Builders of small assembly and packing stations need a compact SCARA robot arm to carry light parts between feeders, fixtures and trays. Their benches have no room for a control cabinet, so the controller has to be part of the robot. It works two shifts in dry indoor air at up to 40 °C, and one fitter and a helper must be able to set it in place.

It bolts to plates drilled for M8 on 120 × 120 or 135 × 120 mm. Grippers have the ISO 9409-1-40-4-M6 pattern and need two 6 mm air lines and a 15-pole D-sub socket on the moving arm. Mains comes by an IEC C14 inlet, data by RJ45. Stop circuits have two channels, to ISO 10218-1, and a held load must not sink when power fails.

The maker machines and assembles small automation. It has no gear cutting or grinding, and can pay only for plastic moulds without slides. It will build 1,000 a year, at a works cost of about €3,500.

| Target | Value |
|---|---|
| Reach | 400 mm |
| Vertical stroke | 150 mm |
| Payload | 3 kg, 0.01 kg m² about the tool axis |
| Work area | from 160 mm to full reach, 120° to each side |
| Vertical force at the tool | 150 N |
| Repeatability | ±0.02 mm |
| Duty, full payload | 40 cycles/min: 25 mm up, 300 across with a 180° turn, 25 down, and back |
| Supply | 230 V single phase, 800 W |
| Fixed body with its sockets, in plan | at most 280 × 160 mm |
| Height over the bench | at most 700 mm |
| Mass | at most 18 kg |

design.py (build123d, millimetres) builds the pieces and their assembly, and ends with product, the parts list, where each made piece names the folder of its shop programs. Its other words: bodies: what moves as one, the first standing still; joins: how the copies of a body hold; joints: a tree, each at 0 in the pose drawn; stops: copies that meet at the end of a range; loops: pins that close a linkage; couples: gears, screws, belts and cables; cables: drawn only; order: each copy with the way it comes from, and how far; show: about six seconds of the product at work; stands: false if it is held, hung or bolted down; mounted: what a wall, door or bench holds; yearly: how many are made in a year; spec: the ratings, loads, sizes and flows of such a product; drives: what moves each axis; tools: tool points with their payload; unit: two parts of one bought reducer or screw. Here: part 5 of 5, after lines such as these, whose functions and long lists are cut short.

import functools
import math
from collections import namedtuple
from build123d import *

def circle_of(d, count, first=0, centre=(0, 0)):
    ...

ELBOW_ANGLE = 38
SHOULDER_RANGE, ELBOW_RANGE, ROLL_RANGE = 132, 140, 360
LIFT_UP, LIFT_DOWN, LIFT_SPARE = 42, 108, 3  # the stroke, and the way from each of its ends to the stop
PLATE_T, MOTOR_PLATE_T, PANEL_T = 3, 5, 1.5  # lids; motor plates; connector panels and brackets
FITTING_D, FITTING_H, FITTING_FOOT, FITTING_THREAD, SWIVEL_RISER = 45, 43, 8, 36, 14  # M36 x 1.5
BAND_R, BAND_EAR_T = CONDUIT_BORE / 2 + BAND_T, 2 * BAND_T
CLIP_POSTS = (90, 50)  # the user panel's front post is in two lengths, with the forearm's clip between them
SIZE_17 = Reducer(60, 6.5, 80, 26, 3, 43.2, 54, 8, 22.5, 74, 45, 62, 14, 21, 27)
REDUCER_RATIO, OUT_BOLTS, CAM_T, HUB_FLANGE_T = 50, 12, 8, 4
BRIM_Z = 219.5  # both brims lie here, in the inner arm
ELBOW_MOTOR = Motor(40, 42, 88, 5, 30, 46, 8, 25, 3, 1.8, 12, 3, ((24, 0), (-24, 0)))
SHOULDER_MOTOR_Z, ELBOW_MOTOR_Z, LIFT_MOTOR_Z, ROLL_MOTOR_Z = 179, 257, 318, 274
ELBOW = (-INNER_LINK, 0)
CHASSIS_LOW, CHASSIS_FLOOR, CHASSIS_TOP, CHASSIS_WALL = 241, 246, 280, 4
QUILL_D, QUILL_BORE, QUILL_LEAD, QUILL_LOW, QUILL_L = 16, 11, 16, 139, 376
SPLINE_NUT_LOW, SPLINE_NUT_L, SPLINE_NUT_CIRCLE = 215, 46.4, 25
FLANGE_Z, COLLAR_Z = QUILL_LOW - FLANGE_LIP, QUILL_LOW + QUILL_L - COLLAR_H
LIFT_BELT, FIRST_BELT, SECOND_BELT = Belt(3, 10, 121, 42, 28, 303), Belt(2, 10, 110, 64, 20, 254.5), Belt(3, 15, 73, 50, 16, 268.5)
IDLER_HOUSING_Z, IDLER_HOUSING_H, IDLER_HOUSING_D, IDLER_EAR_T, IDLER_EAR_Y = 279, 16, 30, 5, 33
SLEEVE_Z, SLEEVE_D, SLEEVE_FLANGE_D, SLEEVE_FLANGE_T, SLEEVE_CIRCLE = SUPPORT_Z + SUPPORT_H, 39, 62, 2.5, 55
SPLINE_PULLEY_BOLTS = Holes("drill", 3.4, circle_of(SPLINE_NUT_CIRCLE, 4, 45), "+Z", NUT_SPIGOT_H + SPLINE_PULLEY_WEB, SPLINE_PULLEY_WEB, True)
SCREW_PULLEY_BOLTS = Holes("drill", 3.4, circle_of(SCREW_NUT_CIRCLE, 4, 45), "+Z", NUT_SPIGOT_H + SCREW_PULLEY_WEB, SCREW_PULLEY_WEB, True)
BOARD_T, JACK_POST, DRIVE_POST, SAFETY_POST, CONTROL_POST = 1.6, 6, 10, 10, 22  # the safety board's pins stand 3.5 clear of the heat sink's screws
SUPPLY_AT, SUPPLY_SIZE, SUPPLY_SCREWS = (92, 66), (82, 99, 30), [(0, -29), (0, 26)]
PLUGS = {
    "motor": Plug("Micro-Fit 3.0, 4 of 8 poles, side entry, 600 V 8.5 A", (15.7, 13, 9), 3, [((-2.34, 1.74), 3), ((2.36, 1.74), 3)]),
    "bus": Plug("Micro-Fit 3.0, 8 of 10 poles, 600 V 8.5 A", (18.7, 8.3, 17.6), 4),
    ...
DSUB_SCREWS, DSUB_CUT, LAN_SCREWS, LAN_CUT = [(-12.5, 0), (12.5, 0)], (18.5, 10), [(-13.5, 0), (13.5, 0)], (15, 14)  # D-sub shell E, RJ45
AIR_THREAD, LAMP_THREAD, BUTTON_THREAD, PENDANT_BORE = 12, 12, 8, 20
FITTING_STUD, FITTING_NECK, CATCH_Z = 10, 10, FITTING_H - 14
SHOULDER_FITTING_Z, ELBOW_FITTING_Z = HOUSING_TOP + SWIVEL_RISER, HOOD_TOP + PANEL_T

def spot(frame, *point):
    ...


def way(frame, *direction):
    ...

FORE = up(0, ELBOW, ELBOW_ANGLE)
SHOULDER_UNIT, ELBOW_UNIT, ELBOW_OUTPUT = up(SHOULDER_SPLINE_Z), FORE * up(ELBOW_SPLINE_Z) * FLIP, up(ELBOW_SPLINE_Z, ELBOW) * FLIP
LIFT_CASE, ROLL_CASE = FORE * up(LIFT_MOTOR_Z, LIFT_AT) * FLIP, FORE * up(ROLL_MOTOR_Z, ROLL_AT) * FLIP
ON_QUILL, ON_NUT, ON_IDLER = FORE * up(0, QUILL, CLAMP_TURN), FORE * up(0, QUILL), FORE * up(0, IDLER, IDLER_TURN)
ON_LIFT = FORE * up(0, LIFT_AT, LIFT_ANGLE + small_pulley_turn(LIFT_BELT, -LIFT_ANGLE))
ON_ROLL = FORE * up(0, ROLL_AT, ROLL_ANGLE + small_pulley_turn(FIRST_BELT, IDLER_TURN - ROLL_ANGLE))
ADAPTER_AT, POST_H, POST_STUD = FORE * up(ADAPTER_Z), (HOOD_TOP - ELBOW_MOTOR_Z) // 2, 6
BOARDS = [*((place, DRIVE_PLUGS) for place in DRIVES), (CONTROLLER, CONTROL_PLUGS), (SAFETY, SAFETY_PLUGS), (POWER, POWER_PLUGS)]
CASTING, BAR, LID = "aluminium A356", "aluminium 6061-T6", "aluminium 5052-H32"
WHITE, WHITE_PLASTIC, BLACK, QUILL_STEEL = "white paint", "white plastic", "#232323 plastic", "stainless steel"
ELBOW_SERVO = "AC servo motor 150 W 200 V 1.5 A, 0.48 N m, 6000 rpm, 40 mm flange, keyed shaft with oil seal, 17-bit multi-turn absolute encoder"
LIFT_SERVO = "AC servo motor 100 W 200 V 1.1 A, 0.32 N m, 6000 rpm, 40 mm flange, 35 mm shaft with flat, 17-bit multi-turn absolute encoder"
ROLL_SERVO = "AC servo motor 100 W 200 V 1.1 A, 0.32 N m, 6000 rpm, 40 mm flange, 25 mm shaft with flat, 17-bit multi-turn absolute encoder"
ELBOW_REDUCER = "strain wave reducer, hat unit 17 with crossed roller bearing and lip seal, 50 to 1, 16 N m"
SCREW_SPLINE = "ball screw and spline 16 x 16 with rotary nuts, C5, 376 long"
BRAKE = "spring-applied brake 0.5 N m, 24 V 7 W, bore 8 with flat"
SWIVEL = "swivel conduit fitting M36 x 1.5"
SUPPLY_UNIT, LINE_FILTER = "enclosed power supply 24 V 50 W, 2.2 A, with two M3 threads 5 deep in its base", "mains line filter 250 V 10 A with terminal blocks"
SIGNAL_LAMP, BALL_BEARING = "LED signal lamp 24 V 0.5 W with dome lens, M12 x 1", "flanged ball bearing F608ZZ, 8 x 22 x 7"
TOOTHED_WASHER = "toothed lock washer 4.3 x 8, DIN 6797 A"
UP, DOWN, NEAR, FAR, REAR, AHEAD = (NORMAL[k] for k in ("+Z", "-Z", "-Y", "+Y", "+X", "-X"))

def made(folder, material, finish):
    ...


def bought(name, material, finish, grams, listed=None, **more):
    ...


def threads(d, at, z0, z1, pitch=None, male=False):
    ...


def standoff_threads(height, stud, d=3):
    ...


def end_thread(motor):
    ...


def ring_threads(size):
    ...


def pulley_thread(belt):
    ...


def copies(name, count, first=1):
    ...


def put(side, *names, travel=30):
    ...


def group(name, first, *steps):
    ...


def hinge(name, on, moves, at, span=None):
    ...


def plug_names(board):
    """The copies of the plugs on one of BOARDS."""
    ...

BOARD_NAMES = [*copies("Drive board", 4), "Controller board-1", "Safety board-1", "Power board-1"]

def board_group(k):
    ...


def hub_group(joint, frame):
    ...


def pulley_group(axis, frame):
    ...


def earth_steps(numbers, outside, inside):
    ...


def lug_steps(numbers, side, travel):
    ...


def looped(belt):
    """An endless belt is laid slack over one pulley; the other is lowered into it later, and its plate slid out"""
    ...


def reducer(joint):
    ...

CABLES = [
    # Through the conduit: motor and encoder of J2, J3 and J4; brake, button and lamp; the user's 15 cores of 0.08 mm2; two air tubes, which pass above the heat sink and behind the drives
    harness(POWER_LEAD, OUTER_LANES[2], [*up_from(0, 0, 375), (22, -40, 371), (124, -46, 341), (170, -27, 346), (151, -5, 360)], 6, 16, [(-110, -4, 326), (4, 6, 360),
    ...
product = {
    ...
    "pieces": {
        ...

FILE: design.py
        "Shoulder key": bought("parallel key DIN 6885 A 5 x 5 x 16", "steel C45", "steel", 3.0),
        "Shoulder set screw": {"bought": "ISO4026 M3x5", "finish": "blackened steel"},
        "Shoulder cam screw": {"bought": "ISO4762 M3x12", "finish": "blackened steel"},
        "Shoulder end washer": bought("large washer 5.3 x 20 x 1.5", "mild steel S235", "zinc steel", 3.4),
        "Shoulder end screw": {"bought": "ISO4762 M5x10", "finish": "blackened steel"},
        "Shoulder inner seal": {"bought": "ORING 52x1.5"},
        "Shoulder motor seal": {"bought": "ORING 50x1.5"},
        "Shoulder outer seal": {"bought": "ORING 72x1.5"},
        "Shoulder spline screw": {"bought": "ISO4762 M3x14", "finish": "blackened steel"},
        "Deck plate": made("deck_plate", LID, WHITE),
        "Deck screw": {"bought": "ISO10642 M3x8", "finish": "stainless steel"},
        "Shoulder buffer": bought("urethane spring rod 16 x 40, 90 Shore A", "TPU", WHITE_PLASTIC, 10),
        "Bottom plate": made("bottom_plate", LID, "aluminium"),
        "Bottom screw": {"bought": "ISO10642 M3x8", "finish": "stainless steel"},
        "Power bracket": made("power_bracket", "steel DC01", "zinc steel"),
        "Tray nut": {"bought": "CLINCH M3"},
        "Grommet": bought("open cable grommet, bore 10, for a 14 mm hole in 1.5 mm sheet", "rubber", "black rubber", 0.7),
        "Tray screw": {"bought": "ISO10642 M3x8", "finish": "stainless steel"},
        "Clinch standoff": {"bought": "STANDOFF M3x8"},
        "Supply": bought(SUPPLY_UNIT, "aluminium", "aluminium", 220, threads(3, SUPPLY_SCREWS, 0, 5)),
        "Supply terminals": bought(SUPPLY_UNIT, "PA6", "black plastic", 10),
        "Supply screw": {"bought": "ISO7380 M3x5", "finish": "stainless steel"},
        "Line filter": bought(LINE_FILTER, "steel DC01", "zinc steel", 60),
        "Filter terminals": bought(LINE_FILTER, "PA6", "black plastic", 3),
        "Braking resistor": bought("aluminium-housed braking resistor 47 ohm 60 W, with a thermal switch that opens at 120 C", "aluminium", "brass", 35),
        "Resistor screw": {"bought": "ISO7380 M3x5", "finish": "stainless steel"},
        "Cell holder": bought("holder for a half AA cell", "PA6", "black plastic", 4),
        "Encoder cell": bought("lithium thionyl chloride primary cell ER14250, 3.6 V", "steel DC01", "purple plastic", 10),
        "Ear screw": {"bought": "ISO7380 M3x6", "finish": "stainless steel"},
        "Holder screw": {"bought": "ISO7380 M3x6", "finish": "stainless steel"},
        "Power board": made("power_board", "FR4", "green"),
        "Power board screw": {"bought": "ISO7380 M3x6", "finish": "stainless steel"},
        "Lower panel": made("lower_panel", "steel DC01", "zinc steel"),
        "Lower panel screw": {"bought": "ISO7380 M3x6", "finish": "stainless steel"},
        "Mains inlet": bought("IEC appliance inlet with switch and fuse T8A in a drawer, C14, 250 V 10 A", "PA6", "black plastic", 30),
        "Panel nut": {"bought": "CLINCH M3"},
        "Inlet screw": {"bought": "ISO7380 M3x6", "finish": "stainless steel"},
        "Pendant socket": bought("round flange socket, 16 pins, for a teach pendant with stop button, mode key, enabling switch, reset and RS-485", "zinc", "chrome", 35, threads(22, [(0, 0)], 10, 16, 1, True)),
        "Pendant cap": bought("shorting cap M22 x 1 with tether, which stands in for the pendant's stop button and its key at automatic", "PA6", "black plastic", 6, threads(22, [(0, 0)], 10, 16, 1)),
        "Pendant screw": {"bought": "ISO7380 M3x8", "finish": "stainless steel"},
        "Toothed washer": bought(TOOTHED_WASHER, "spring steel", "zinc steel", 0.1),
        "Earth lug": bought("upright crimp lug for M4, 1.5 mm2", "copper", "tin", 1),
        "Earth nut": {"bought": "ISO4032 M4"},
        "Earth screw": {"bought": "ISO7380 M4x10", "finish": "stainless steel"},
        "Lug screw": {"bought": "ISO4762 M4x6", "finish": "blackened steel"},
        "Housing frame": made("housing_frame", CASTING, WHITE),
        "Column dowel": {"bought": "ISO2338 5x12"},
        "Column screw": {"bought": "ISO4762 M6x25", "finish": "blackened steel"},
        "Duct liner": bought("edge protecting bush 26 x 24 x 14", "PA6", "black plastic", 1.3),
        "Heat sink": made("heat_sink", "aluminium 6063-T6", "aluminium"),
        "Sink washer": bought(TOOTHED_WASHER, "spring steel", "zinc steel", 0.1),
        "Sink screw": {"bought": "ISO4762 M4x12", "finish": "blackened steel"},
        "Sink fan": bought("axial fan 60 x 60 x 15, 24 V 2.2 W, 28 m3/h", "PBT-GF30", "black plastic", 42),
        "Sink fan screw": {"bought": "ISO4762 M3x18", "finish": "blackened steel"},
        "Controller standoff": bought("hexagon standoff M3 x 22, stud 4", "brass C360", "brass", 3.5, standoff_threads(CONTROL_POST, 4)),
        "Drive standoff": bought("hexagon standoff M3 x 10, stud 4", "brass C360", "brass", 1.5, standoff_threads(DRIVE_POST, 4)),
        "Drive board": made("drive_board", "FR4", "green"),
        "Power module": bought("IGBT power module STGIPS10K60A, 600 V 10 A, on thermal paste", "epoxy", "black plastic", 13),
        "Module screw": {"bought": "ISO4762 M3x10", "finish": "blackened steel"},
        "Drive board screw": {"bought": "ISO7380 M3x6", "finish": "stainless steel"},
        "Logic standoff": bought("hexagon standoff M3 x 10, stud 4", "brass C360", "brass", 1.5, standoff_threads(SAFETY_POST, 4)),
        "Controller board": made("controller_board", "FR4", "green"),
        "Safety board": made("safety_board", "FR4", "green"),
        "Logic board screw": {"bought": "ISO7380 M3x6", "finish": "stainless steel"},
        **{f"{kind.title()} plug": bought(f"keyed header and plug {sort.name}", "PA6", "white plastic", sort.grams) for kind, sort in PLUGS.items()},
        "Upper panel": made("upper_panel", "steel DC01", WHITE),
        "Upper panel screw": {"bought": "ISO7380 M3x6", "finish": "stainless steel"},

        "Network socket": bought("RJ45 panel socket with magnetics and lead", "PVC", "black plastic", 12, threads(3, LAN_SCREWS, -PANEL_T, -PANEL_T - 5)),
        "Network screw": {"bought": "ISO7380 M3x6", "finish": "stainless steel"},
        "Rear air fitting": bought("push-in bulkhead union 6 mm, M12 x 1", "brass C360", "blackened steel", 12, threads(AIR_THREAD, [(0, 0)], 0, -10, 1, True)),
        "Rear air nut": bought("panel nut M12 x 1", "brass C360", "chrome", 1.5, threads(AIR_THREAD, [(0, 0)], 0, 3, 1)),
        "Rear socket": bought("D-sub socket, shell E, 15 pins", "steel DC01", "chrome", 7, threads(3, DSUB_SCREWS, -PANEL_T, -PANEL_T - 2)),
        "Guard socket": bought("D-sub plug, shell E, 9 pins", "steel DC01", "chrome", 6, threads(3, DSUB_SCREWS, -PANEL_T, -PANEL_T - 2)),
        "Rear jack post": bought("hexagon standoff M3 x 6, stud 4", "brass C360", "chrome", 1, standoff_threads(JACK_POST, 4)),
        "Near cover": made("near_cover", "PC-ABS V0", WHITE_PLASTIC),
        "Far cover": made("far_cover", "PC-ABS V0", WHITE_PLASTIC),
        "Cover screw": {"bought": "ISO10642 M4x14", "finish": "stainless steel"},
        "Fan": bought("axial fan 40 x 40 x 10, 24 V 1.2 W", "PBT-GF30", "black plastic", 17),
        "Fan screw": {"bought": "TAPPING 2.9x16", "finish": "stainless steel"},
        "User air fitting": bought("push-in bulkhead union 6 mm, M12 x 1", "brass C360", "chrome", 12, threads(AIR_THREAD, [(0, 0)], 0, -10, 1, True)),
        "User air nut": bought("panel nut M12 x 1", "brass C360", "chrome", 1.5, threads(AIR_THREAD, [(0, 0)], 0, 3, 1)),
        "User socket": bought("D-sub socket, shell E, 15 pins", "steel DC01", "chrome", 7, threads(3, DSUB_SCREWS, -PANEL_T, -PANEL_T - 2)),
        "User jack post": bought("hexagon standoff M3 x 6, stud 4", "brass C360", "chrome", 1, standoff_threads(JACK_POST, 4)),
        "User panel": made("user_panel", "steel DC01", WHITE),
        "Panel post": bought("hexagon standoff M4 x 70, stud 6", "free-cutting steel 11SMnPb30", "zinc steel", 23, standoff_threads(POST_H, POST_STUD, 4)),
        "Lower clip post": bought("hexagon standoff M4 x 90, stud 6", "free-cutting steel 11SMnPb30", "zinc steel", 30, standoff_threads(CLIP_POSTS[0], POST_STUD, 4)),
        "Upper clip post": bought("hexagon standoff M4 x 50, stud 8", "free-cutting steel 11SMnPb30", "zinc steel", 16, standoff_threads(CLIP_POSTS[1], POST_STUD + BAND_EAR_T, 4)),
        "User panel screw": {"bought": "ISO7380 M4x8", "finish": "stainless steel"},
        "Lamp": bought(SIGNAL_LAMP, "PA6", "black plastic", 6, threads(LAMP_THREAD, [(0, 0)], 0, -10, 1, True)),
        "Lamp dome": bought(SIGNAL_LAMP, "PC", "#22e022 plastic", 2),
        "Lamp nut": bought("panel nut M12 x 1", "brass C360", "chrome", 1.5, threads(LAMP_THREAD, [(0, 0)], 0, 3, 1)),
        "Brake button": bought("sealed push button 8 mm, 24 V 1 A", "PA6", "black plastic", 3, threads(BUTTON_THREAD, [(0, 0)], 0, -8, 0.75, True)),
        "Button nut": bought("panel nut M8 x 0.75", "brass C360", "chrome", 0.6, threads(BUTTON_THREAD, [(0, 0)], 0, 2, 0.75)),
        "Fitting riser": bought("thread extension M36 x 1.5", "PA6", BLACK, 14, threads(FITTING_THREAD, [(0, 0)], 0, -FITTING_STUD, 1.5, True) + threads(FITTING_THREAD, [(0, 0)], 2.5, SWIVEL_RISER, 1.5)),
        "Fitting foot": bought(SWIVEL, "PA6", BLACK, 16, threads(FITTING_THREAD, [(0, 0)], 0, -FITTING_STUD, 1.5, True)),
        "Fitting swivel": bought(SWIVEL, "PA6", BLACK, 26),
        "Fitting nut": bought("slim lock nut M36 x 1.5", "brass C360", "chrome", 13, threads(FITTING_THREAD, [(0, 0)], 0, 5, 1.5)),
        "Cable grip": bought("slit multi-hole cable insert 28 x 10", "rubber", "black rubber", 4),
        "Harness clip": bought("P-clip 28 x 10 for M4", "steel DC01", "zinc steel", 10),
        "Clip screw": {"bought": "ISO7380 M4x8", "finish": "stainless steel"},
        "Conduit": bought("flexible cable conduit 33 x 28, cut to length", "PA6", BLACK, 115),
        "Inner arm": made("inner_arm", CASTING, WHITE),
        "Shoulder output screw": {"bought": "ISO4762 M3x20", "finish": "blackened steel"},
        "Elbow output screw": {"bought": "ISO4762 M3x20", "finish": "blackened steel"},
        "Shoulder cap": made("shoulder_cap", LID, WHITE),
        "Shoulder cap screw": {"bought": "ISO10642 M3x8", "finish": "stainless steel"},
        "Elbow cap": made("elbow_cap", LID, WHITE),
        "Elbow cap screw": {"bought": "ISO10642 M3x8", "finish": "stainless steel"},
        "Elbow buffer": bought("urethane spring tube 32 x 13.5 x 25, 95 Shore A", "TPU", "red plastic", 19),
        "Buffer pin": made("buffer_pin", "steel C45", WHITE),
        "Buffer washer": bought("large washer 6.4 x 30 x 2", "mild steel S235", "zinc steel", 10.6),
        "Buffer screw": {"bought": "ISO7380 M6x12", "finish": "stainless steel"},
        "Forearm chassis": made("forearm_chassis", CASTING, WHITE),
        "Elbow motor": bought(ELBOW_SERVO, "aluminium", "black paint", 390),
        "Elbow encoder": bought(ELBOW_SERVO, "PA6-GF30", "dark grey plastic", 50),
        "Elbow rotor": bought(ELBOW_SERVO, "steel C45", "steel", 120, end_thread(ELBOW_MOTOR)),
        "Elbow motor flange": made("elbow_motor_flange", BAR, "aluminium"),
        "Elbow flange seal": {"bought": "ORING 41x1.5"},
        "Elbow motor screw": {"bought": "ISO4762 M4x10", "finish": "blackened steel"},
        "Elbow circular spline": bought(ELBOW_REDUCER, "alloy steel 42CrMo4", "steel", 250, threads(3, circle_of(SIZE_17.in_circle, SIZE_17.in_count, SIZE_17.in_first), 0, SIZE_17.spline_t)),
        "Elbow bearing ring": bought(ELBOW_REDUCER, "bearing steel 100Cr6", "blackened steel", 250, ring_threads(SIZE_17)),
        "Elbow flexspline": bought(ELBOW_REDUCER, "alloy steel 42CrMo4", "steel", 70),
        "Elbow wave generator": bought(ELBOW_REDUCER, "bearing steel 100Cr6", "steel", 50),
        "Elbow hub": made("elbow_hub", "steel C45", "blackened steel"),
        "Elbow key": bought("parallel key DIN 6885 A 3 x 3 x 12", "steel C45", "steel", 0.8),
        "Elbow set screw": {"bought": "ISO4026 M3x3", "finish": "blackened steel"},
        "Elbow cam screw": {"bought": "ISO4762 M3x12", "finish": "blackened steel"},
        "Elbow end washer": bought("large washer 3.2 x 12 x 1", "mild steel S235", "zinc steel", 0.8),
        "Elbow end screw": {"bought": "ISO4762 M3x8", "finish": "blackened steel"},
        "Elbow inner seal": {"bought": "ORING 45x1.5"},
        "Elbow motor seal": {"bought": "ORING 30x1.5"},
        "Elbow outer seal": {"bought": "ORING 62x1.5"},
        "Elbow spline screw": {"bought": "ISO4762 M3x16", "finish": "blackened steel"},
        "Elbow seat screw": {"bought": "ISO4762 M3x8", "finish": "blackened steel"},
        "Forearm cover": made("forearm_cover", "PC-ABS", WHITE_PLASTIC),
        "Forearm cover screw": {"bought": "ISO7380 M4x10", "finish": "stainless steel"},
        "Turret cap": made("turret_cap", "acetal (POM)", WHITE_PLASTIC),
        "Belly cover": made("belly_cover", "PC-ABS", WHITE_PLASTIC),
        "Belly screw": {"bought": "ISO7380 M3x8", "finish": "stainless steel"},
        "Quill": bought(SCREW_SPLINE, "bearing steel 100Cr6", QUILL_STEEL, 270),
        "Top collar": made("top_collar", "stainless steel 303", QUILL_STEEL),
        "Tool flange": made("tool_flange", "stainless steel 303", QUILL_STEEL),
        "Collar screw": {"bought": "ISO4762 M4x12", "finish": "blackened steel"},
        "Flange screw": {"bought": "ISO4762 M4x12", "finish": "blackened steel"},
        "Flange set screw": {"bought": "ISO4026 M4x8", "finish": "blackened steel"},
        "Spline nut ring": bought(SCREW_SPLINE, "bearing steel 100Cr6", "steel", 80),
        "Spline nut": bought(SCREW_SPLINE, "bearing steel 100Cr6", "steel", 110, threads(3, SPLINE_PULLEY_BOLTS.at, SPLINE_NUT_L, SPLINE_NUT_L - 7)),
        "Spline nut screw": {"bought": "ISO4762 M3x10", "finish": "blackened steel"},
        "Spline pulley": made("spline_pulley", BAR, "aluminium"),
        "Spline pulley screw": {"bought": "ISO4762 M3x10", "finish": "blackened steel"},
        "Nut support": made("nut_support", BAR, "aluminium"),
        "Support screw": {"bought": "ISO4762 M4x14", "finish": "blackened steel"},
        "Screw nut ring": bought(SCREW_SPLINE, "bearing steel 100Cr6", "steel", 80),
        "Screw nut": bought(SCREW_SPLINE, "bearing steel 100Cr6", "steel", 130, threads(3, SCREW_PULLEY_BOLTS.at, 0, 7)),
        "Screw nut screw": {"bought": "ISO4762 M3x8", "finish": "blackened steel"},
        "Screw pulley": made("screw_pulley", BAR, "aluminium"),
        "Screw pulley screw": {"bought": "ISO4762 M3x14", "finish": "blackened steel"},
        "Stop sleeve": made("stop_sleeve", BAR, "aluminium"),
        "Sleeve screw": {"bought": "ISO4762 M3x8", "finish": "blackened steel"},
        "Stop ring": bought("self-adhesive urethane washer 28 x 18 x 5", "TPU", "black rubber", 2),
        "Lift motor": bought(LIFT_SERVO, "aluminium", "black paint", 280),
        "Lift encoder": bought(LIFT_SERVO, "PA6-GF30", "dark grey plastic", 50),
        "Lift rotor": bought(LIFT_SERVO, "steel C45", "steel", 90),
        "Lift motor screw": {"bought": "ISO4762 M4x12", "finish": "blackened steel"},
        "Lift motor mount": made("lift_motor_mount", BAR, "aluminium"),
        "Lift plate": made("lift_plate", "mild steel S235", "zinc steel"),
        "Mount screw": {"bought": "ISO10642 M3x10", "finish": "stainless steel"},
        "Brake": bought(BRAKE, "mild steel S235", "zinc steel", 160),
        "Brake disc": bought(BRAKE, "mild steel S235", "blackened steel", 13),
        "Brake screw": {"bought": "ISO4762 M3x25", "finish": "blackened steel"},
        "Lift pulley": bought("timing pulley 3GT, 28 teeth, 10 mm belt, bore 8", "aluminium 6061-T6", "aluminium", 18, pulley_thread(LIFT_BELT)),
        "Lift pulley screw": {"bought": "ISO4026 M3x4", "finish": "blackened steel"},
        "Lift washer": {"bought": "ISO7089 M4"},
        "Lift plate screw": {"bought": "ISO4762 M4x12", "finish": "blackened steel"},
        "Lift belt": bought("timing belt 3GT, 10 wide, endless, 363 long, 121 teeth", "rubber", "black rubber", 8, flexible=True),
        "Roll motor": bought(ROLL_SERVO, "aluminium", "black paint", 280),
        "Roll encoder": bought(ROLL_SERVO, "PA6-GF30", "dark grey plastic", 50),
        "Roll rotor": bought(ROLL_SERVO, "steel C45", "steel", 85),
        "Roll plate": made("roll_plate", "mild steel S235", "zinc steel"),
        "Roll motor screw": {"bought": "ISO4762 M4x10", "finish": "blackened steel"},
        "Roll pulley": bought("timing pulley 2GT, 20 teeth, 10 mm belt, bore 8", "aluminium 6061-T6", "aluminium", 6, pulley_thread(FIRST_BELT)),
        "Roll pulley screw": {"bought": "ISO4026 M3x4", "finish": "blackened steel"},
        "Roll washer": {"bought": "ISO7089 M4"},
        "Roll plate screw": {"bought": "ISO4762 M4x12", "finish": "blackened steel"},
        "First belt": bought("timing belt 2GT, 10 wide, endless, 220 long, 110 teeth", "rubber", "black rubber", 3, flexible=True),
        "Second belt": bought("timing belt 3GT, 15 wide, endless, 219 long, 73 teeth", "rubber", "black rubber", 8, flexible=True),
        "Intermediate housing": made("intermediate_housing", BAR, "aluminium"),
        "Housing washer": {"bought": "ISO7089 M4"},
        "Housing screw": {"bought": "ISO4762 M4x12", "finish": "blackened steel"},
        "Intermediate shaft": made("intermediate_shaft", "steel C45", "blackened steel"),
        "Intermediate pulley": made("intermediate_pulley", BAR, "aluminium"),
        "Intermediate pinion": made("intermediate_pinion", BAR, "aluminium"),
        "Pulley key": bought("parallel key DIN 6885 A 2 x 2 x 8", "steel C45", "steel", 0.2),
        "Pulley washer": bought("large washer 3.2 x 12 x 1", "mild steel S235", "zinc steel", 0.8),
        "Pulley end screw": {"bought": "ISO7380 M3x8", "finish": "stainless steel"},
        "Guide washer": bought("large washer 8.1 x 20 x 1", "mild steel S235", "zinc steel", 2),
        "Shim": bought("spacer ring 8.1 x 12 x 2", "mild steel S235", "steel", 1),
        "Bearing inner": bought(BALL_BEARING, "bearing steel 100Cr6", "steel", 3.5),
        "Bearing outer": bought(BALL_BEARING, "bearing steel 100Cr6", "steel", 10),
        "Circlip": bought("shaft circlip DIN 471 8 x 0.8", "spring steel", "blackened steel", 0.2, flexible=True),
    },
    "bodies": {
        "base": ["Pedestal-1"],
        "shoulder rotor": ["Shoulder rotor-1", "Shoulder wave generator-1", "Shoulder hub-1", "Shoulder key-1", "Shoulder set screw-1", *copies("Shoulder cam screw", 4), "Shoulder end washer-1",
            "Shoulder end screw-1"],
        "inner arm": ["Shoulder bearing ring-1", "Shoulder flexspline-1", "Shoulder outer seal-1", "Inner arm-1", *copies("Shoulder output screw", 12), *copies("Elbow output screw", 12),
            "Shoulder cap-1", *copies("Shoulder cap screw", 4), "Elbow cap-1", *copies("Elbow cap screw", 4), "Elbow buffer-1", "Buffer pin-1", "Buffer washer-1", "Buffer screw-1",
            "Elbow bearing ring-1", "Elbow flexspline-1", "Elbow outer seal-1"],
        "forearm": [*(f"{name}-{n}" for name in ("Toothed washer", "Earth lug") for n in (5, 11, 12)), "Earth nut-5", "Earth screw-5", *copies("Lug screw", 2, 5),
            *copies("User air fitting", 2), *copies("User air nut", 2), "User socket-1", *copies("User jack post", 2),
            "User panel-1", *copies("Panel post", 4), "Lower clip post-1", "Upper clip post-1", *copies("User panel screw", 3), "Lamp-1", "Lamp dome-1", "Lamp nut-1", "Brake button-1", "Button nut-1", "Fitting foot-2",
            "Fitting nut-1", "Cable grip-2", "Harness clip-2", "Forearm chassis-1", "Elbow motor-1", "Elbow encoder-1", *copies("Elbow motor screw", 4), "Elbow circular spline-1", "Elbow inner seal-1",
            "Elbow motor seal-1", "Elbow motor flange-1", "Elbow flange seal-1", *copies("Elbow spline screw", 4), *copies("Elbow seat screw", 4), "Forearm cover-1", *copies("Forearm cover screw", 4),
            "Turret cap-1", "Belly cover-1", *copies("Belly screw", 3), "Spline nut ring-1", *copies("Spline nut screw", 6), "Nut support-1", *copies("Support screw", 4),
            "Screw nut ring-1", *copies("Screw nut screw", 6), "Stop sleeve-1", *copies("Sleeve screw", 2), "Stop ring-1", "Lift motor-1", "Lift encoder-1",
            *copies("Lift motor screw", 4), "Lift motor mount-1", "Lift plate-1", *copies("Mount screw", 4), "Brake-1", *copies("Brake screw", 3), *copies("Lift washer", 3),
            *copies("Lift plate screw", 3), "Lift belt-1", "Roll motor-1", "Roll encoder-1", "Roll plate-1", *copies("Roll motor screw", 4), *copies("Roll washer", 3),
            *copies("Roll plate screw", 3), "First belt-1", "Second belt-1", "Intermediate housing-1", *copies("Housing washer", 2), *copies("Housing screw", 2),
            *copies("Bearing outer", 2)],
        "conduit": [*copies("Fitting swivel", 2), "Conduit-1"],
        "elbow rotor": ["Elbow rotor-1", "Elbow wave generator-1", "Elbow hub-1", "Elbow key-1", "Elbow set screw-1", *copies("Elbow cam screw", 4), "Elbow end washer-1", "Elbow end screw-1"],
        "quill": ["Quill-1", "Top collar-1", "Tool flange-1", "Collar screw-1", "Flange screw-1", "Flange set screw-1"],
        "spline nut": ["Spline nut-1", "Spline pulley-1", *copies("Spline pulley screw", 4), "Stop ring-2"],
        "screw nut": ["Screw nut-1", "Screw pulley-1", *copies("Screw pulley screw", 4)],
        "lift rotor": ["Lift rotor-1", "Brake disc-1", "Lift pulley-1", "Lift pulley screw-1"],
        "roll rotor": ["Roll rotor-1", "Roll pulley-1", "Roll pulley screw-1"],
        "intermediate shaft": ["Intermediate shaft-1", "Intermediate pulley-1", "Intermediate pinion-1", "Pulley key-1", "Pulley washer-1", "Pulley end screw-1", "Guide washer-1", "Shim-1",
            *copies("Bearing inner", 2), "Circlip-1"],
    },
    # Screws in the arm, the forearm and on the shafts go in with medium threadlocker, which no join names
    "joins": [
        *([pin, "Pedestal-1", "press"] for pin in ["Plate dowel-1", *copies("Column dowel", 2)]),  # m6 in H7, drawn line to line
        *([post, "Power bracket-1", "press"] for post in copies("Clinch standoff", 6) + copies("Tray nut", 5)),
        *([nut, "Lower panel-1", "press"] for nut in copies("Panel nut", 6)),
        *([rod_, "Pedestal-1", "press"] for rod_ in copies("Shoulder buffer", 2)), ["Elbow buffer-1", "Inner arm-1", "press"],
        ["Duct liner-1", "Housing frame-1", "press"], ["Intermediate pinion-1", "Intermediate shaft-1", "press"],
        *([ring_, "Intermediate housing-1", "glue"] for ring_ in copies("Bearing outer", 2)),
        *([ring_, "Intermediate shaft-1", "press"] for ring_ in copies("Bearing inner", 2)),  # k5, drawn line to line
        *([f"Cable grip-{k}", f"Harness clip-{k}", "clamp"] for k in (1, 2)),
        *([name, board, "solder"] for k, board in enumerate(BOARD_NAMES) for name in plug_names(k)),
        *([module, board, "solder"] for module, board in zip(copies("Power module", 4), BOARD_NAMES)),
        *([swivel, "Conduit-1", "snap"] for swivel in copies("Fitting swivel", 2)),
        ["Encoder cell-1", "Cell holder-1", "snap"], ["Turret cap-1", "Forearm cover-1", "snap"], ["Circlip-1", "Intermediate shaft-1", "snap"],
        ["Stop ring-1", "Stop sleeve-1", "glue"], ["Stop ring-2", "Spline nut-1", "glue"],
        ["Lamp dome-1", "Lamp-1", "press"], ["Top collar-1", "Quill-1", "clamp"], ["Tool flange-1", "Quill-1", "clamp"],
    ],
    "joints": [
        hinge("shoulder", "base", "inner arm", (0, 0, BRIM_Z - 10), [-SHOULDER_RANGE, SHOULDER_RANGE]),
        hinge("elbow", "inner arm", "forearm", (*ELBOW, BRIM_Z + 10), [-ELBOW_RANGE - ELBOW_ANGLE, ELBOW_RANGE - ELBOW_ANGLE]),
        hinge("roll", "forearm", "spline nut", spot(ON_NUT, 0, 0, CHASSIS_FLOOR), [-ROLL_RANGE, ROLL_RANGE]),
        {"name": "lift", "type": "slide", "on": "spline nut", "moves": "quill", "at": spot(ON_NUT, 0, 0, CHASSIS_LOW), "axis": UP, "range": [-LIFT_DOWN, LIFT_UP]},
        hinge("shoulder rotor", "base", "shoulder rotor", (0, 0, SHOULDER_MOTOR_Z)),
        hinge("elbow rotor", "forearm", "elbow rotor", (*ELBOW, ELBOW_MOTOR_Z)),
        hinge("screw nut", "forearm", "screw nut", spot(ON_NUT, 0, 0, SLEEVE_Z)),
        hinge("lift rotor", "forearm", "lift rotor", LIFT_CASE.position),
        hinge("intermediate shaft", "forearm", "intermediate shaft", spot(ON_IDLER, 0, 0, IDLER_HOUSING_Z + IDLER_HOUSING_H / 2)),
        hinge("roll rotor", "forearm", "roll rotor", ROLL_CASE.position),
        hinge("conduit swivel", "base", "conduit", (0, 0, SHOULDER_FITTING_Z + FITTING_FOOT)),  # the harness twists from clip to clip, but is drawn turning with the arch
    ],
    "loops": [{"between": ["conduit", "forearm"], "at": (*ELBOW, ELBOW_FITTING_Z + FITTING_FOOT), "axis": UP}],
    # The controller ends the ranges. Some 5 degrees past them the inner arm meets its buffers in the column, and 7 past them the forearm its buffer.
    # Roll has no stop: its zero is taken from the pin hole of the tool flange, and that of the lift from the upper stop.
    "stops": [{"joint": "lift", "at": -LIFT_DOWN - LIFT_SPARE, "between": ["Top collar-1", "Stop ring-1"]}, {"joint": "lift", "at": LIFT_UP + LIFT_SPARE, "between": ["Tool flange-1", "Stop ring-2"]}],
    "couples": [
        {"follows": "shoulder rotor", "drive": "shoulder", "ratio": -REDUCER_RATIO, "between": ["Shoulder wave generator-1", "Shoulder flexspline-1"], "unit": True},
        {"follows": "elbow rotor", "drive": "elbow", "ratio": REDUCER_RATIO, "between": ["Elbow wave generator-1", "Elbow flexspline-1"], "unit": True},
        {"follows": "screw nut", "drive": "lift", "ratio": -360 / QUILL_LEAD, "between": ["Screw nut-1", "Quill-1"], "unit": True},  # it also turns one to one with roll
        {"follows": "lift rotor", "drive": "screw nut", "between": ["Lift pulley-1", "Screw pulley-1"], "belt": "Lift belt-1"},
        {"follows": "intermediate shaft", "drive": "roll", "between": ["Intermediate pinion-1", "Spline pulley-1"], "belt": "Second belt-1"},
        {"follows": "roll rotor", "drive": "intermediate shaft", "between": ["Roll pulley-1", "Intermediate pulley-1"], "belt": "First belt-1"},
    ],
    "drives": [
        {"joint": "shoulder", "by": ["Shoulder motor-1", "Shoulder rotor-1"], "rated": 25, "peak": 55, "speed": 415},
        {"joint": "elbow", "by": ["Elbow motor-1", "Elbow rotor-1"], "rated": 16, "peak": 34, "speed": 659},
        {"joint": "lift", "by": ["Lift motor-1", "Lift rotor-1"], "rated": 150, "peak": 450, "speed": 1020, "brake": True, "with": "roll"},
        {"joint": "roll", "by": ["Roll motor-1", "Roll rotor-1"], "rated": 2.9, "peak": 5, "speed": 2400},  # the peak is what the belts bear; the motor could give 9
    ],
    "tools": [{"on": "Tool flange-1", "at": spot(ON_QUILL, 0, 0, FLANGE_Z), "payload_kg": 3}],
    # Rails. 230 V AC, up to 7.3 A rms at 800 W: inlet with the only mains fuse (T8A, changed from outside), line filter, then the 24 V supply and the power board's 8 A mains relay.
    # Earth goes to the column first, and from there to the supply, the housing frame, the forearm chassis and all three steel panels; every lug has one wire.
    # 325 V DC, 8 A peak: power board, up the column, then from drive board to drive board. From 390 V the chopper feeds the braking resistor, which has a freewheel diode; its thermal switch drops the mains relay.
    # 24 V, 2.2 A: from the supply to the power board, and to the safety board and on to the controller. 5 V, 2 A: from the controller along the ribbon to the drives' isolators and the encoders.
    # Two rails of 15 V, 0.13 A, on the bus's minus and in its plugs: one for the drives' processors, which stay on, and one for their gates.
    # 3.6 V: the cell, through a resistor and a blocking diode on the controller and through the drive boards, keeps the encoders' turn counts.
    # Motors and encoders: drive boards 1 to 4 feed J2 (4.5 A peak), J3 and J4 (3.3 A) through the conduit, and J1 (8.4 A) down the column. Their set-points come over CAN, terminated at both ends.
    # Safety board: brake (0.3 A), lamp and the three fans are its outputs. Its inputs, in two channels each: the cell's emergency stops and the guard, on the guard socket;
    # stop button, mode key and enabling switch, on the pendant socket. It also reads reset and the brake button. The controller has the user's inputs and outputs.
    # A stop ramps the drives down for 0.3 s; then one guided relay cuts the gates and the other the mains, a transistor lays the resistor across the bus as a dynamic brake, and the lift's brake closes.
    # Cable ties, and the pendant, stop buttons and guard switches that plug in from outside, are left out
    "cables": CABLES,
    "order": [
        {"put": ["Pedestal-1"]},
        put(UP, "Plate dowel-1", *copies("Column dowel", 2), *copies("Shoulder buffer", 2), travel=50), *lug_steps(range(1, 5), DOWN, 260),
        {"group": "shoulder motor", "steps": hub_group("Shoulder", SHOULDER_UNIT)},
        # The shoulder's wave generator, 50.4 across its long axis, won't pass the motor's seat: it comes in its reducer, and is screwed to the hub from above
        group("shoulder", "Shoulder plate-1", put(UP, "Shoulder inner seal-1"), put(UP, *reducer("Shoulder"), "Shoulder wave generator-1"), put(DOWN, *copies("Shoulder spline screw", 12)),
              put(DOWN, "Shoulder motor seal-1"), put(DOWN, "@shoulder motor", travel=50), put(DOWN, *copies("Shoulder motor screw", 4), travel=110), put(UP, *copies("Shoulder cam screw", 4), travel=40)),
        put(UP, "@shoulder", travel=180), put(UP, *copies("Plate screw", 6), travel=60), put(UP, "Deck plate-1", travel=60), put(UP, *copies("Deck screw", 4), travel=60),
        group("inner arm", "Inner arm-1", put(DOWN, "Shoulder outer seal-1"), put(UP, "Elbow outer seal-1"), put(DOWN, "Elbow buffer-1", travel=40), put(UP, "Buffer pin-1", travel=40),
              put(DOWN, "Buffer washer-1"), put(DOWN, "Buffer screw-1")),
        put(UP, "@inner arm", travel=50), put(UP, *copies("Shoulder output screw", 12)), put(UP, "Shoulder cap-1"), put(UP, *copies("Shoulder cap screw", 4)),

        {"group": "elbow motor", "steps": [*hub_group("Elbow", ELBOW_UNIT), put(DOWN, "Elbow motor seal-1"), put(DOWN, "Elbow motor flange-1"), put(UP, *copies("Elbow motor screw", 4), travel=100),
                                           put(DOWN, "Elbow flange seal-1"), put(DOWN, "Elbow wave generator-1"), put(DOWN, *copies("Elbow cam screw", 4))]},
        group("intermediate", "Intermediate shaft-1", put(DOWN, "Guide washer-1", travel=35), put(DOWN, "Intermediate pinion-1", travel=35),
              put(UP, "Bearing inner-1", "Bearing outer-1"), put(UP, "Shim-1"), put(UP, "Intermediate housing-1"), put(UP, "Bearing inner-2", "Bearing outer-2"), put(UP, "Circlip-1"), looped("Second belt-1"),
              put(way(ON_IDLER, 1, 0, 0), "Pulley key-1"), put(DOWN, "Intermediate pulley-1"), put(DOWN, "Pulley washer-1"), put(DOWN, "Pulley end screw-1"), looped("First belt-1")),
        pulley_group("Roll", ON_ROLL),
        group("roll drive", "Roll plate-1", put(UP, "@roll motor", travel=40), put(UP, *copies("Roll motor screw", 4), travel=80)),
        pulley_group("Lift", ON_LIFT),
        group("lift drive", "Lift motor mount-1", put(UP, "@lift motor", travel=45), put(UP, *copies("Lift motor screw", 4), travel=80), looped("Lift belt-1"),
              put(DOWN, "Lift plate-1"), put(DOWN, *copies("Mount screw", 4)), put(DOWN, "Brake-1", "Brake disc-1"), put(DOWN, *copies("Brake screw", 3))),
        # The ball nut never leaves its shaft; the spline nut keeps its balls in a retainer
        group("screw nut", ["Quill-1", "Screw nut ring-1", "Screw nut-1"], put(DOWN, "Screw pulley-1", travel=185), put(DOWN, *copies("Screw pulley screw", 4))),
        group("nut support", "Nut support-1", put(DOWN, "@screw nut", travel=275), put(DOWN, *copies("Screw nut screw", 6), travel=90), put(UP, "Stop sleeve-1", travel=200), put(UP, *copies("Sleeve screw", 2), travel=70),
              put(UP, "Stop ring-1", travel=140)),
        group("forearm clip", "Harness clip-2", put(way(FORE, -1, 0, 0), "Cable grip-2")),
        group("forearm", "Forearm chassis-1", put(DOWN, "Elbow inner seal-1"), put(DOWN, *reducer("Elbow")), put(UP, *copies("Elbow seat screw", 4), travel=60),
              put(UP, "@elbow motor", travel=70), put(UP, *copies("Elbow spline screw", 4), travel=110),
              put(DOWN, "Spline nut ring-1", "Spline nut-1"), put(DOWN, *copies("Spline nut screw", 6), travel=40), put(DOWN, "Stop ring-2"), put(UP, "Spline pulley-1", travel=50), put(UP, *copies("Spline pulley screw", 4), travel=50),
              put(UP, "@intermediate", travel=60), put(UP, *copies("Housing washer", 2)), put(UP, *copies("Housing screw", 2)),
              put(UP, "@roll drive", travel=110), put(UP, *copies("Roll washer", 3), travel=80), put(UP, *copies("Roll plate screw", 3), travel=90),
              put(UP, "@lift drive", travel=90), put(UP, "@nut support", travel=260), put(DOWN, *copies("Support screw", 4)),
              put(UP, *copies("Lift washer", 3), travel=110), put(UP, *copies("Lift plate screw", 3), travel=120), *lug_steps((5, 6), UP, 140),
              put(UP, *copies("Panel post", 2), "Lower clip post-1", travel=140), put(UP, "@forearm clip", travel=60), put(UP, *copies("Panel post", 2, 3), "Upper clip post-1", travel=75)),
        put(UP, "@forearm", travel=40), put(DOWN, *copies("Elbow output screw", 12)), put(DOWN, "Elbow cap-1"), put(DOWN, *copies("Elbow cap screw", 4)),
        put(DOWN, "Belly cover-1", travel=115), put(DOWN, *copies("Belly screw", 3)),
        put(DOWN, "Tool flange-1", travel=40), put(way(ON_QUILL, -1, 0, 0), "Flange set screw-1"), put(way(ON_QUILL, 0, 1, 0), "Flange screw-1"),

        *(board_group(k) for k in range(len(BOARDS))),
        group("drives", "Heat sink-1", put(NEAR, *copies("Drive standoff", 16)), *(put(NEAR, f"@board {k + 1}") for k in range(4)), put(NEAR, *copies("Module screw", 8)), put(NEAR, *copies("Drive board screw", 16))),
        group("upper panel", "Upper panel-1", put(REAR, *copies("Rear air fitting", 2)), put(AHEAD, *copies("Rear air nut", 2), "Guard socket-1", "Rear socket-1", "Network socket-1"), put(REAR, *copies("Rear jack post", 4), *copies("Network screw", 2)),
              *earth_steps([6], REAR, AHEAD)),
        group("housing clip", "Harness clip-1", put(REAR, "Cable grip-1")),
        group("housing", "Housing frame-1", put(DOWN, "Duct liner-1"), put(NEAR, "@drives", travel=60), put(FAR, *copies("Sink washer", 4), "Sink fan-1", "Cell holder-1", travel=70),
              put(FAR, *copies("Sink screw", 4), *copies("Sink fan screw", 4), *copies("Holder screw", 2), *copies("Controller standoff", 4), *copies("Logic standoff", 4), travel=70),
              put(FAR, "@board 5", travel=50), put(FAR, "@board 6", travel=50), put(FAR, *copies("Logic board screw", 8), "Encoder cell-1", travel=50), put(REAR, "@upper panel"), put(REAR, *copies("Upper panel screw", 4)),
              put(UP, "Fitting riser-1"), *earth_steps((2, 3, 4), NEAR, FAR), put(NEAR, "@housing clip", travel=60), put(NEAR, "Clip screw-1", travel=60)),
        put(UP, "@housing"), *({"put": copies("Column screw", 4)[k::2], "path": [[0, 0, 30], [0, 30 * side, 0]]} for k, side in enumerate((-1, 1))),
        group("power tray", "Power bracket-1", put(UP, *copies("Tray nut", 3)), put(NEAR, *copies("Tray nut", 2, 4)), put(FAR, *copies("Clinch standoff", 6), "Grommet-1"),
              put(FAR, "Supply-1", "Supply terminals-1"), put(FAR, "Line filter-1", *copies("Filter terminals", 2)), put(NEAR, *copies("Supply screw", 2)),
              put(FAR, *copies("Ear screw", 2)), put(NEAR, "@board 7"), put(NEAR, *copies("Power board screw", 6)),
              put(DOWN, "Bottom plate-1"), put(DOWN, *copies("Tray screw", 3)), put(UP, "Braking resistor-1"), put(UP, *copies("Resistor screw", 2))),
        # The tray is wired under the pedestal's mouth; its leads fold into their loops as it goes up
        put(DOWN, "@power tray", travel=195), put(DOWN, *copies("Bottom screw", 6)),
        group("lower panel", "Lower panel-1", put(AHEAD, *copies("Panel nut", 6)), put(REAR, "Mains inlet-1", "Pendant socket-1"), put(REAR, *copies("Inlet screw", 2), *copies("Pendant screw", 4)), *earth_steps([1], REAR, AHEAD)),
        put(REAR, "@lower panel"), put(REAR, *copies("Lower panel screw", 6), "Pendant cap-1"),

        # The forearm is wired while it is open; its cover then passes over the harness and the user panel, and slides up the conduit for service
        group("user panel", "User panel-1", put(UP, "Lamp-1", "Lamp dome-1"), put(UP, *copies("User air fitting", 2), "Brake button-1"), put(UP, "Fitting foot-2", "Fitting swivel-2"),
              put(DOWN, "Lamp nut-1", *copies("User air nut", 2), "Button nut-1", "Fitting nut-1", "User socket-1"), put(UP, *copies("User jack post", 2)), *earth_steps([5], UP, DOWN)),
        put(UP, "@user panel"), put(UP, *copies("User panel screw", 3), travel=60),
        group("forearm cover", "Forearm cover-1", put(UP, "Turret cap-1")),
        put(UP, "@forearm cover", travel=245), put(UP, *copies("Forearm cover screw", 4), travel=130), put(UP, "Top collar-1"), put(way(ON_QUILL, 0, 1, 0), "Collar screw-1"),
        put(UP, "Fitting foot-1", "Fitting swivel-1"), put(UP, "Conduit-1", travel=70),
        group("near cover", "Near cover-1", put(FAR, "Fan-1"), put(FAR, *copies("Fan screw", 2))),
        group("far cover", "Far cover-1", put(NEAR, "Fan-2"), put(NEAR, *copies("Fan screw", 2, 3))),
        put(NEAR, "@near cover"), put(NEAR, *copies("Cover screw", 4)), put(FAR, "@far cover"), put(FAR, *copies("Cover screw", 4, 5)),
    ],
    "show": [
        {"move": {"shoulder": 40, "elbow": 25, "lift": 30, "roll": -65}, "seconds": 1},
        {"move": {"lift": -100}, "seconds": 0.6}, {"move": {"lift": 35}, "seconds": 0.6},
        {"move": {"shoulder": -50, "elbow": -105, "roll": 180}, "seconds": 1.5},
        {"move": {"lift": -100}, "seconds": 0.6}, {"move": {"lift": 35}, "seconds": 0.6},
        {"move": {"shoulder": 0, "elbow": 0, "lift": 0, "roll": 0}, "seconds": 1.2},
    ],
}
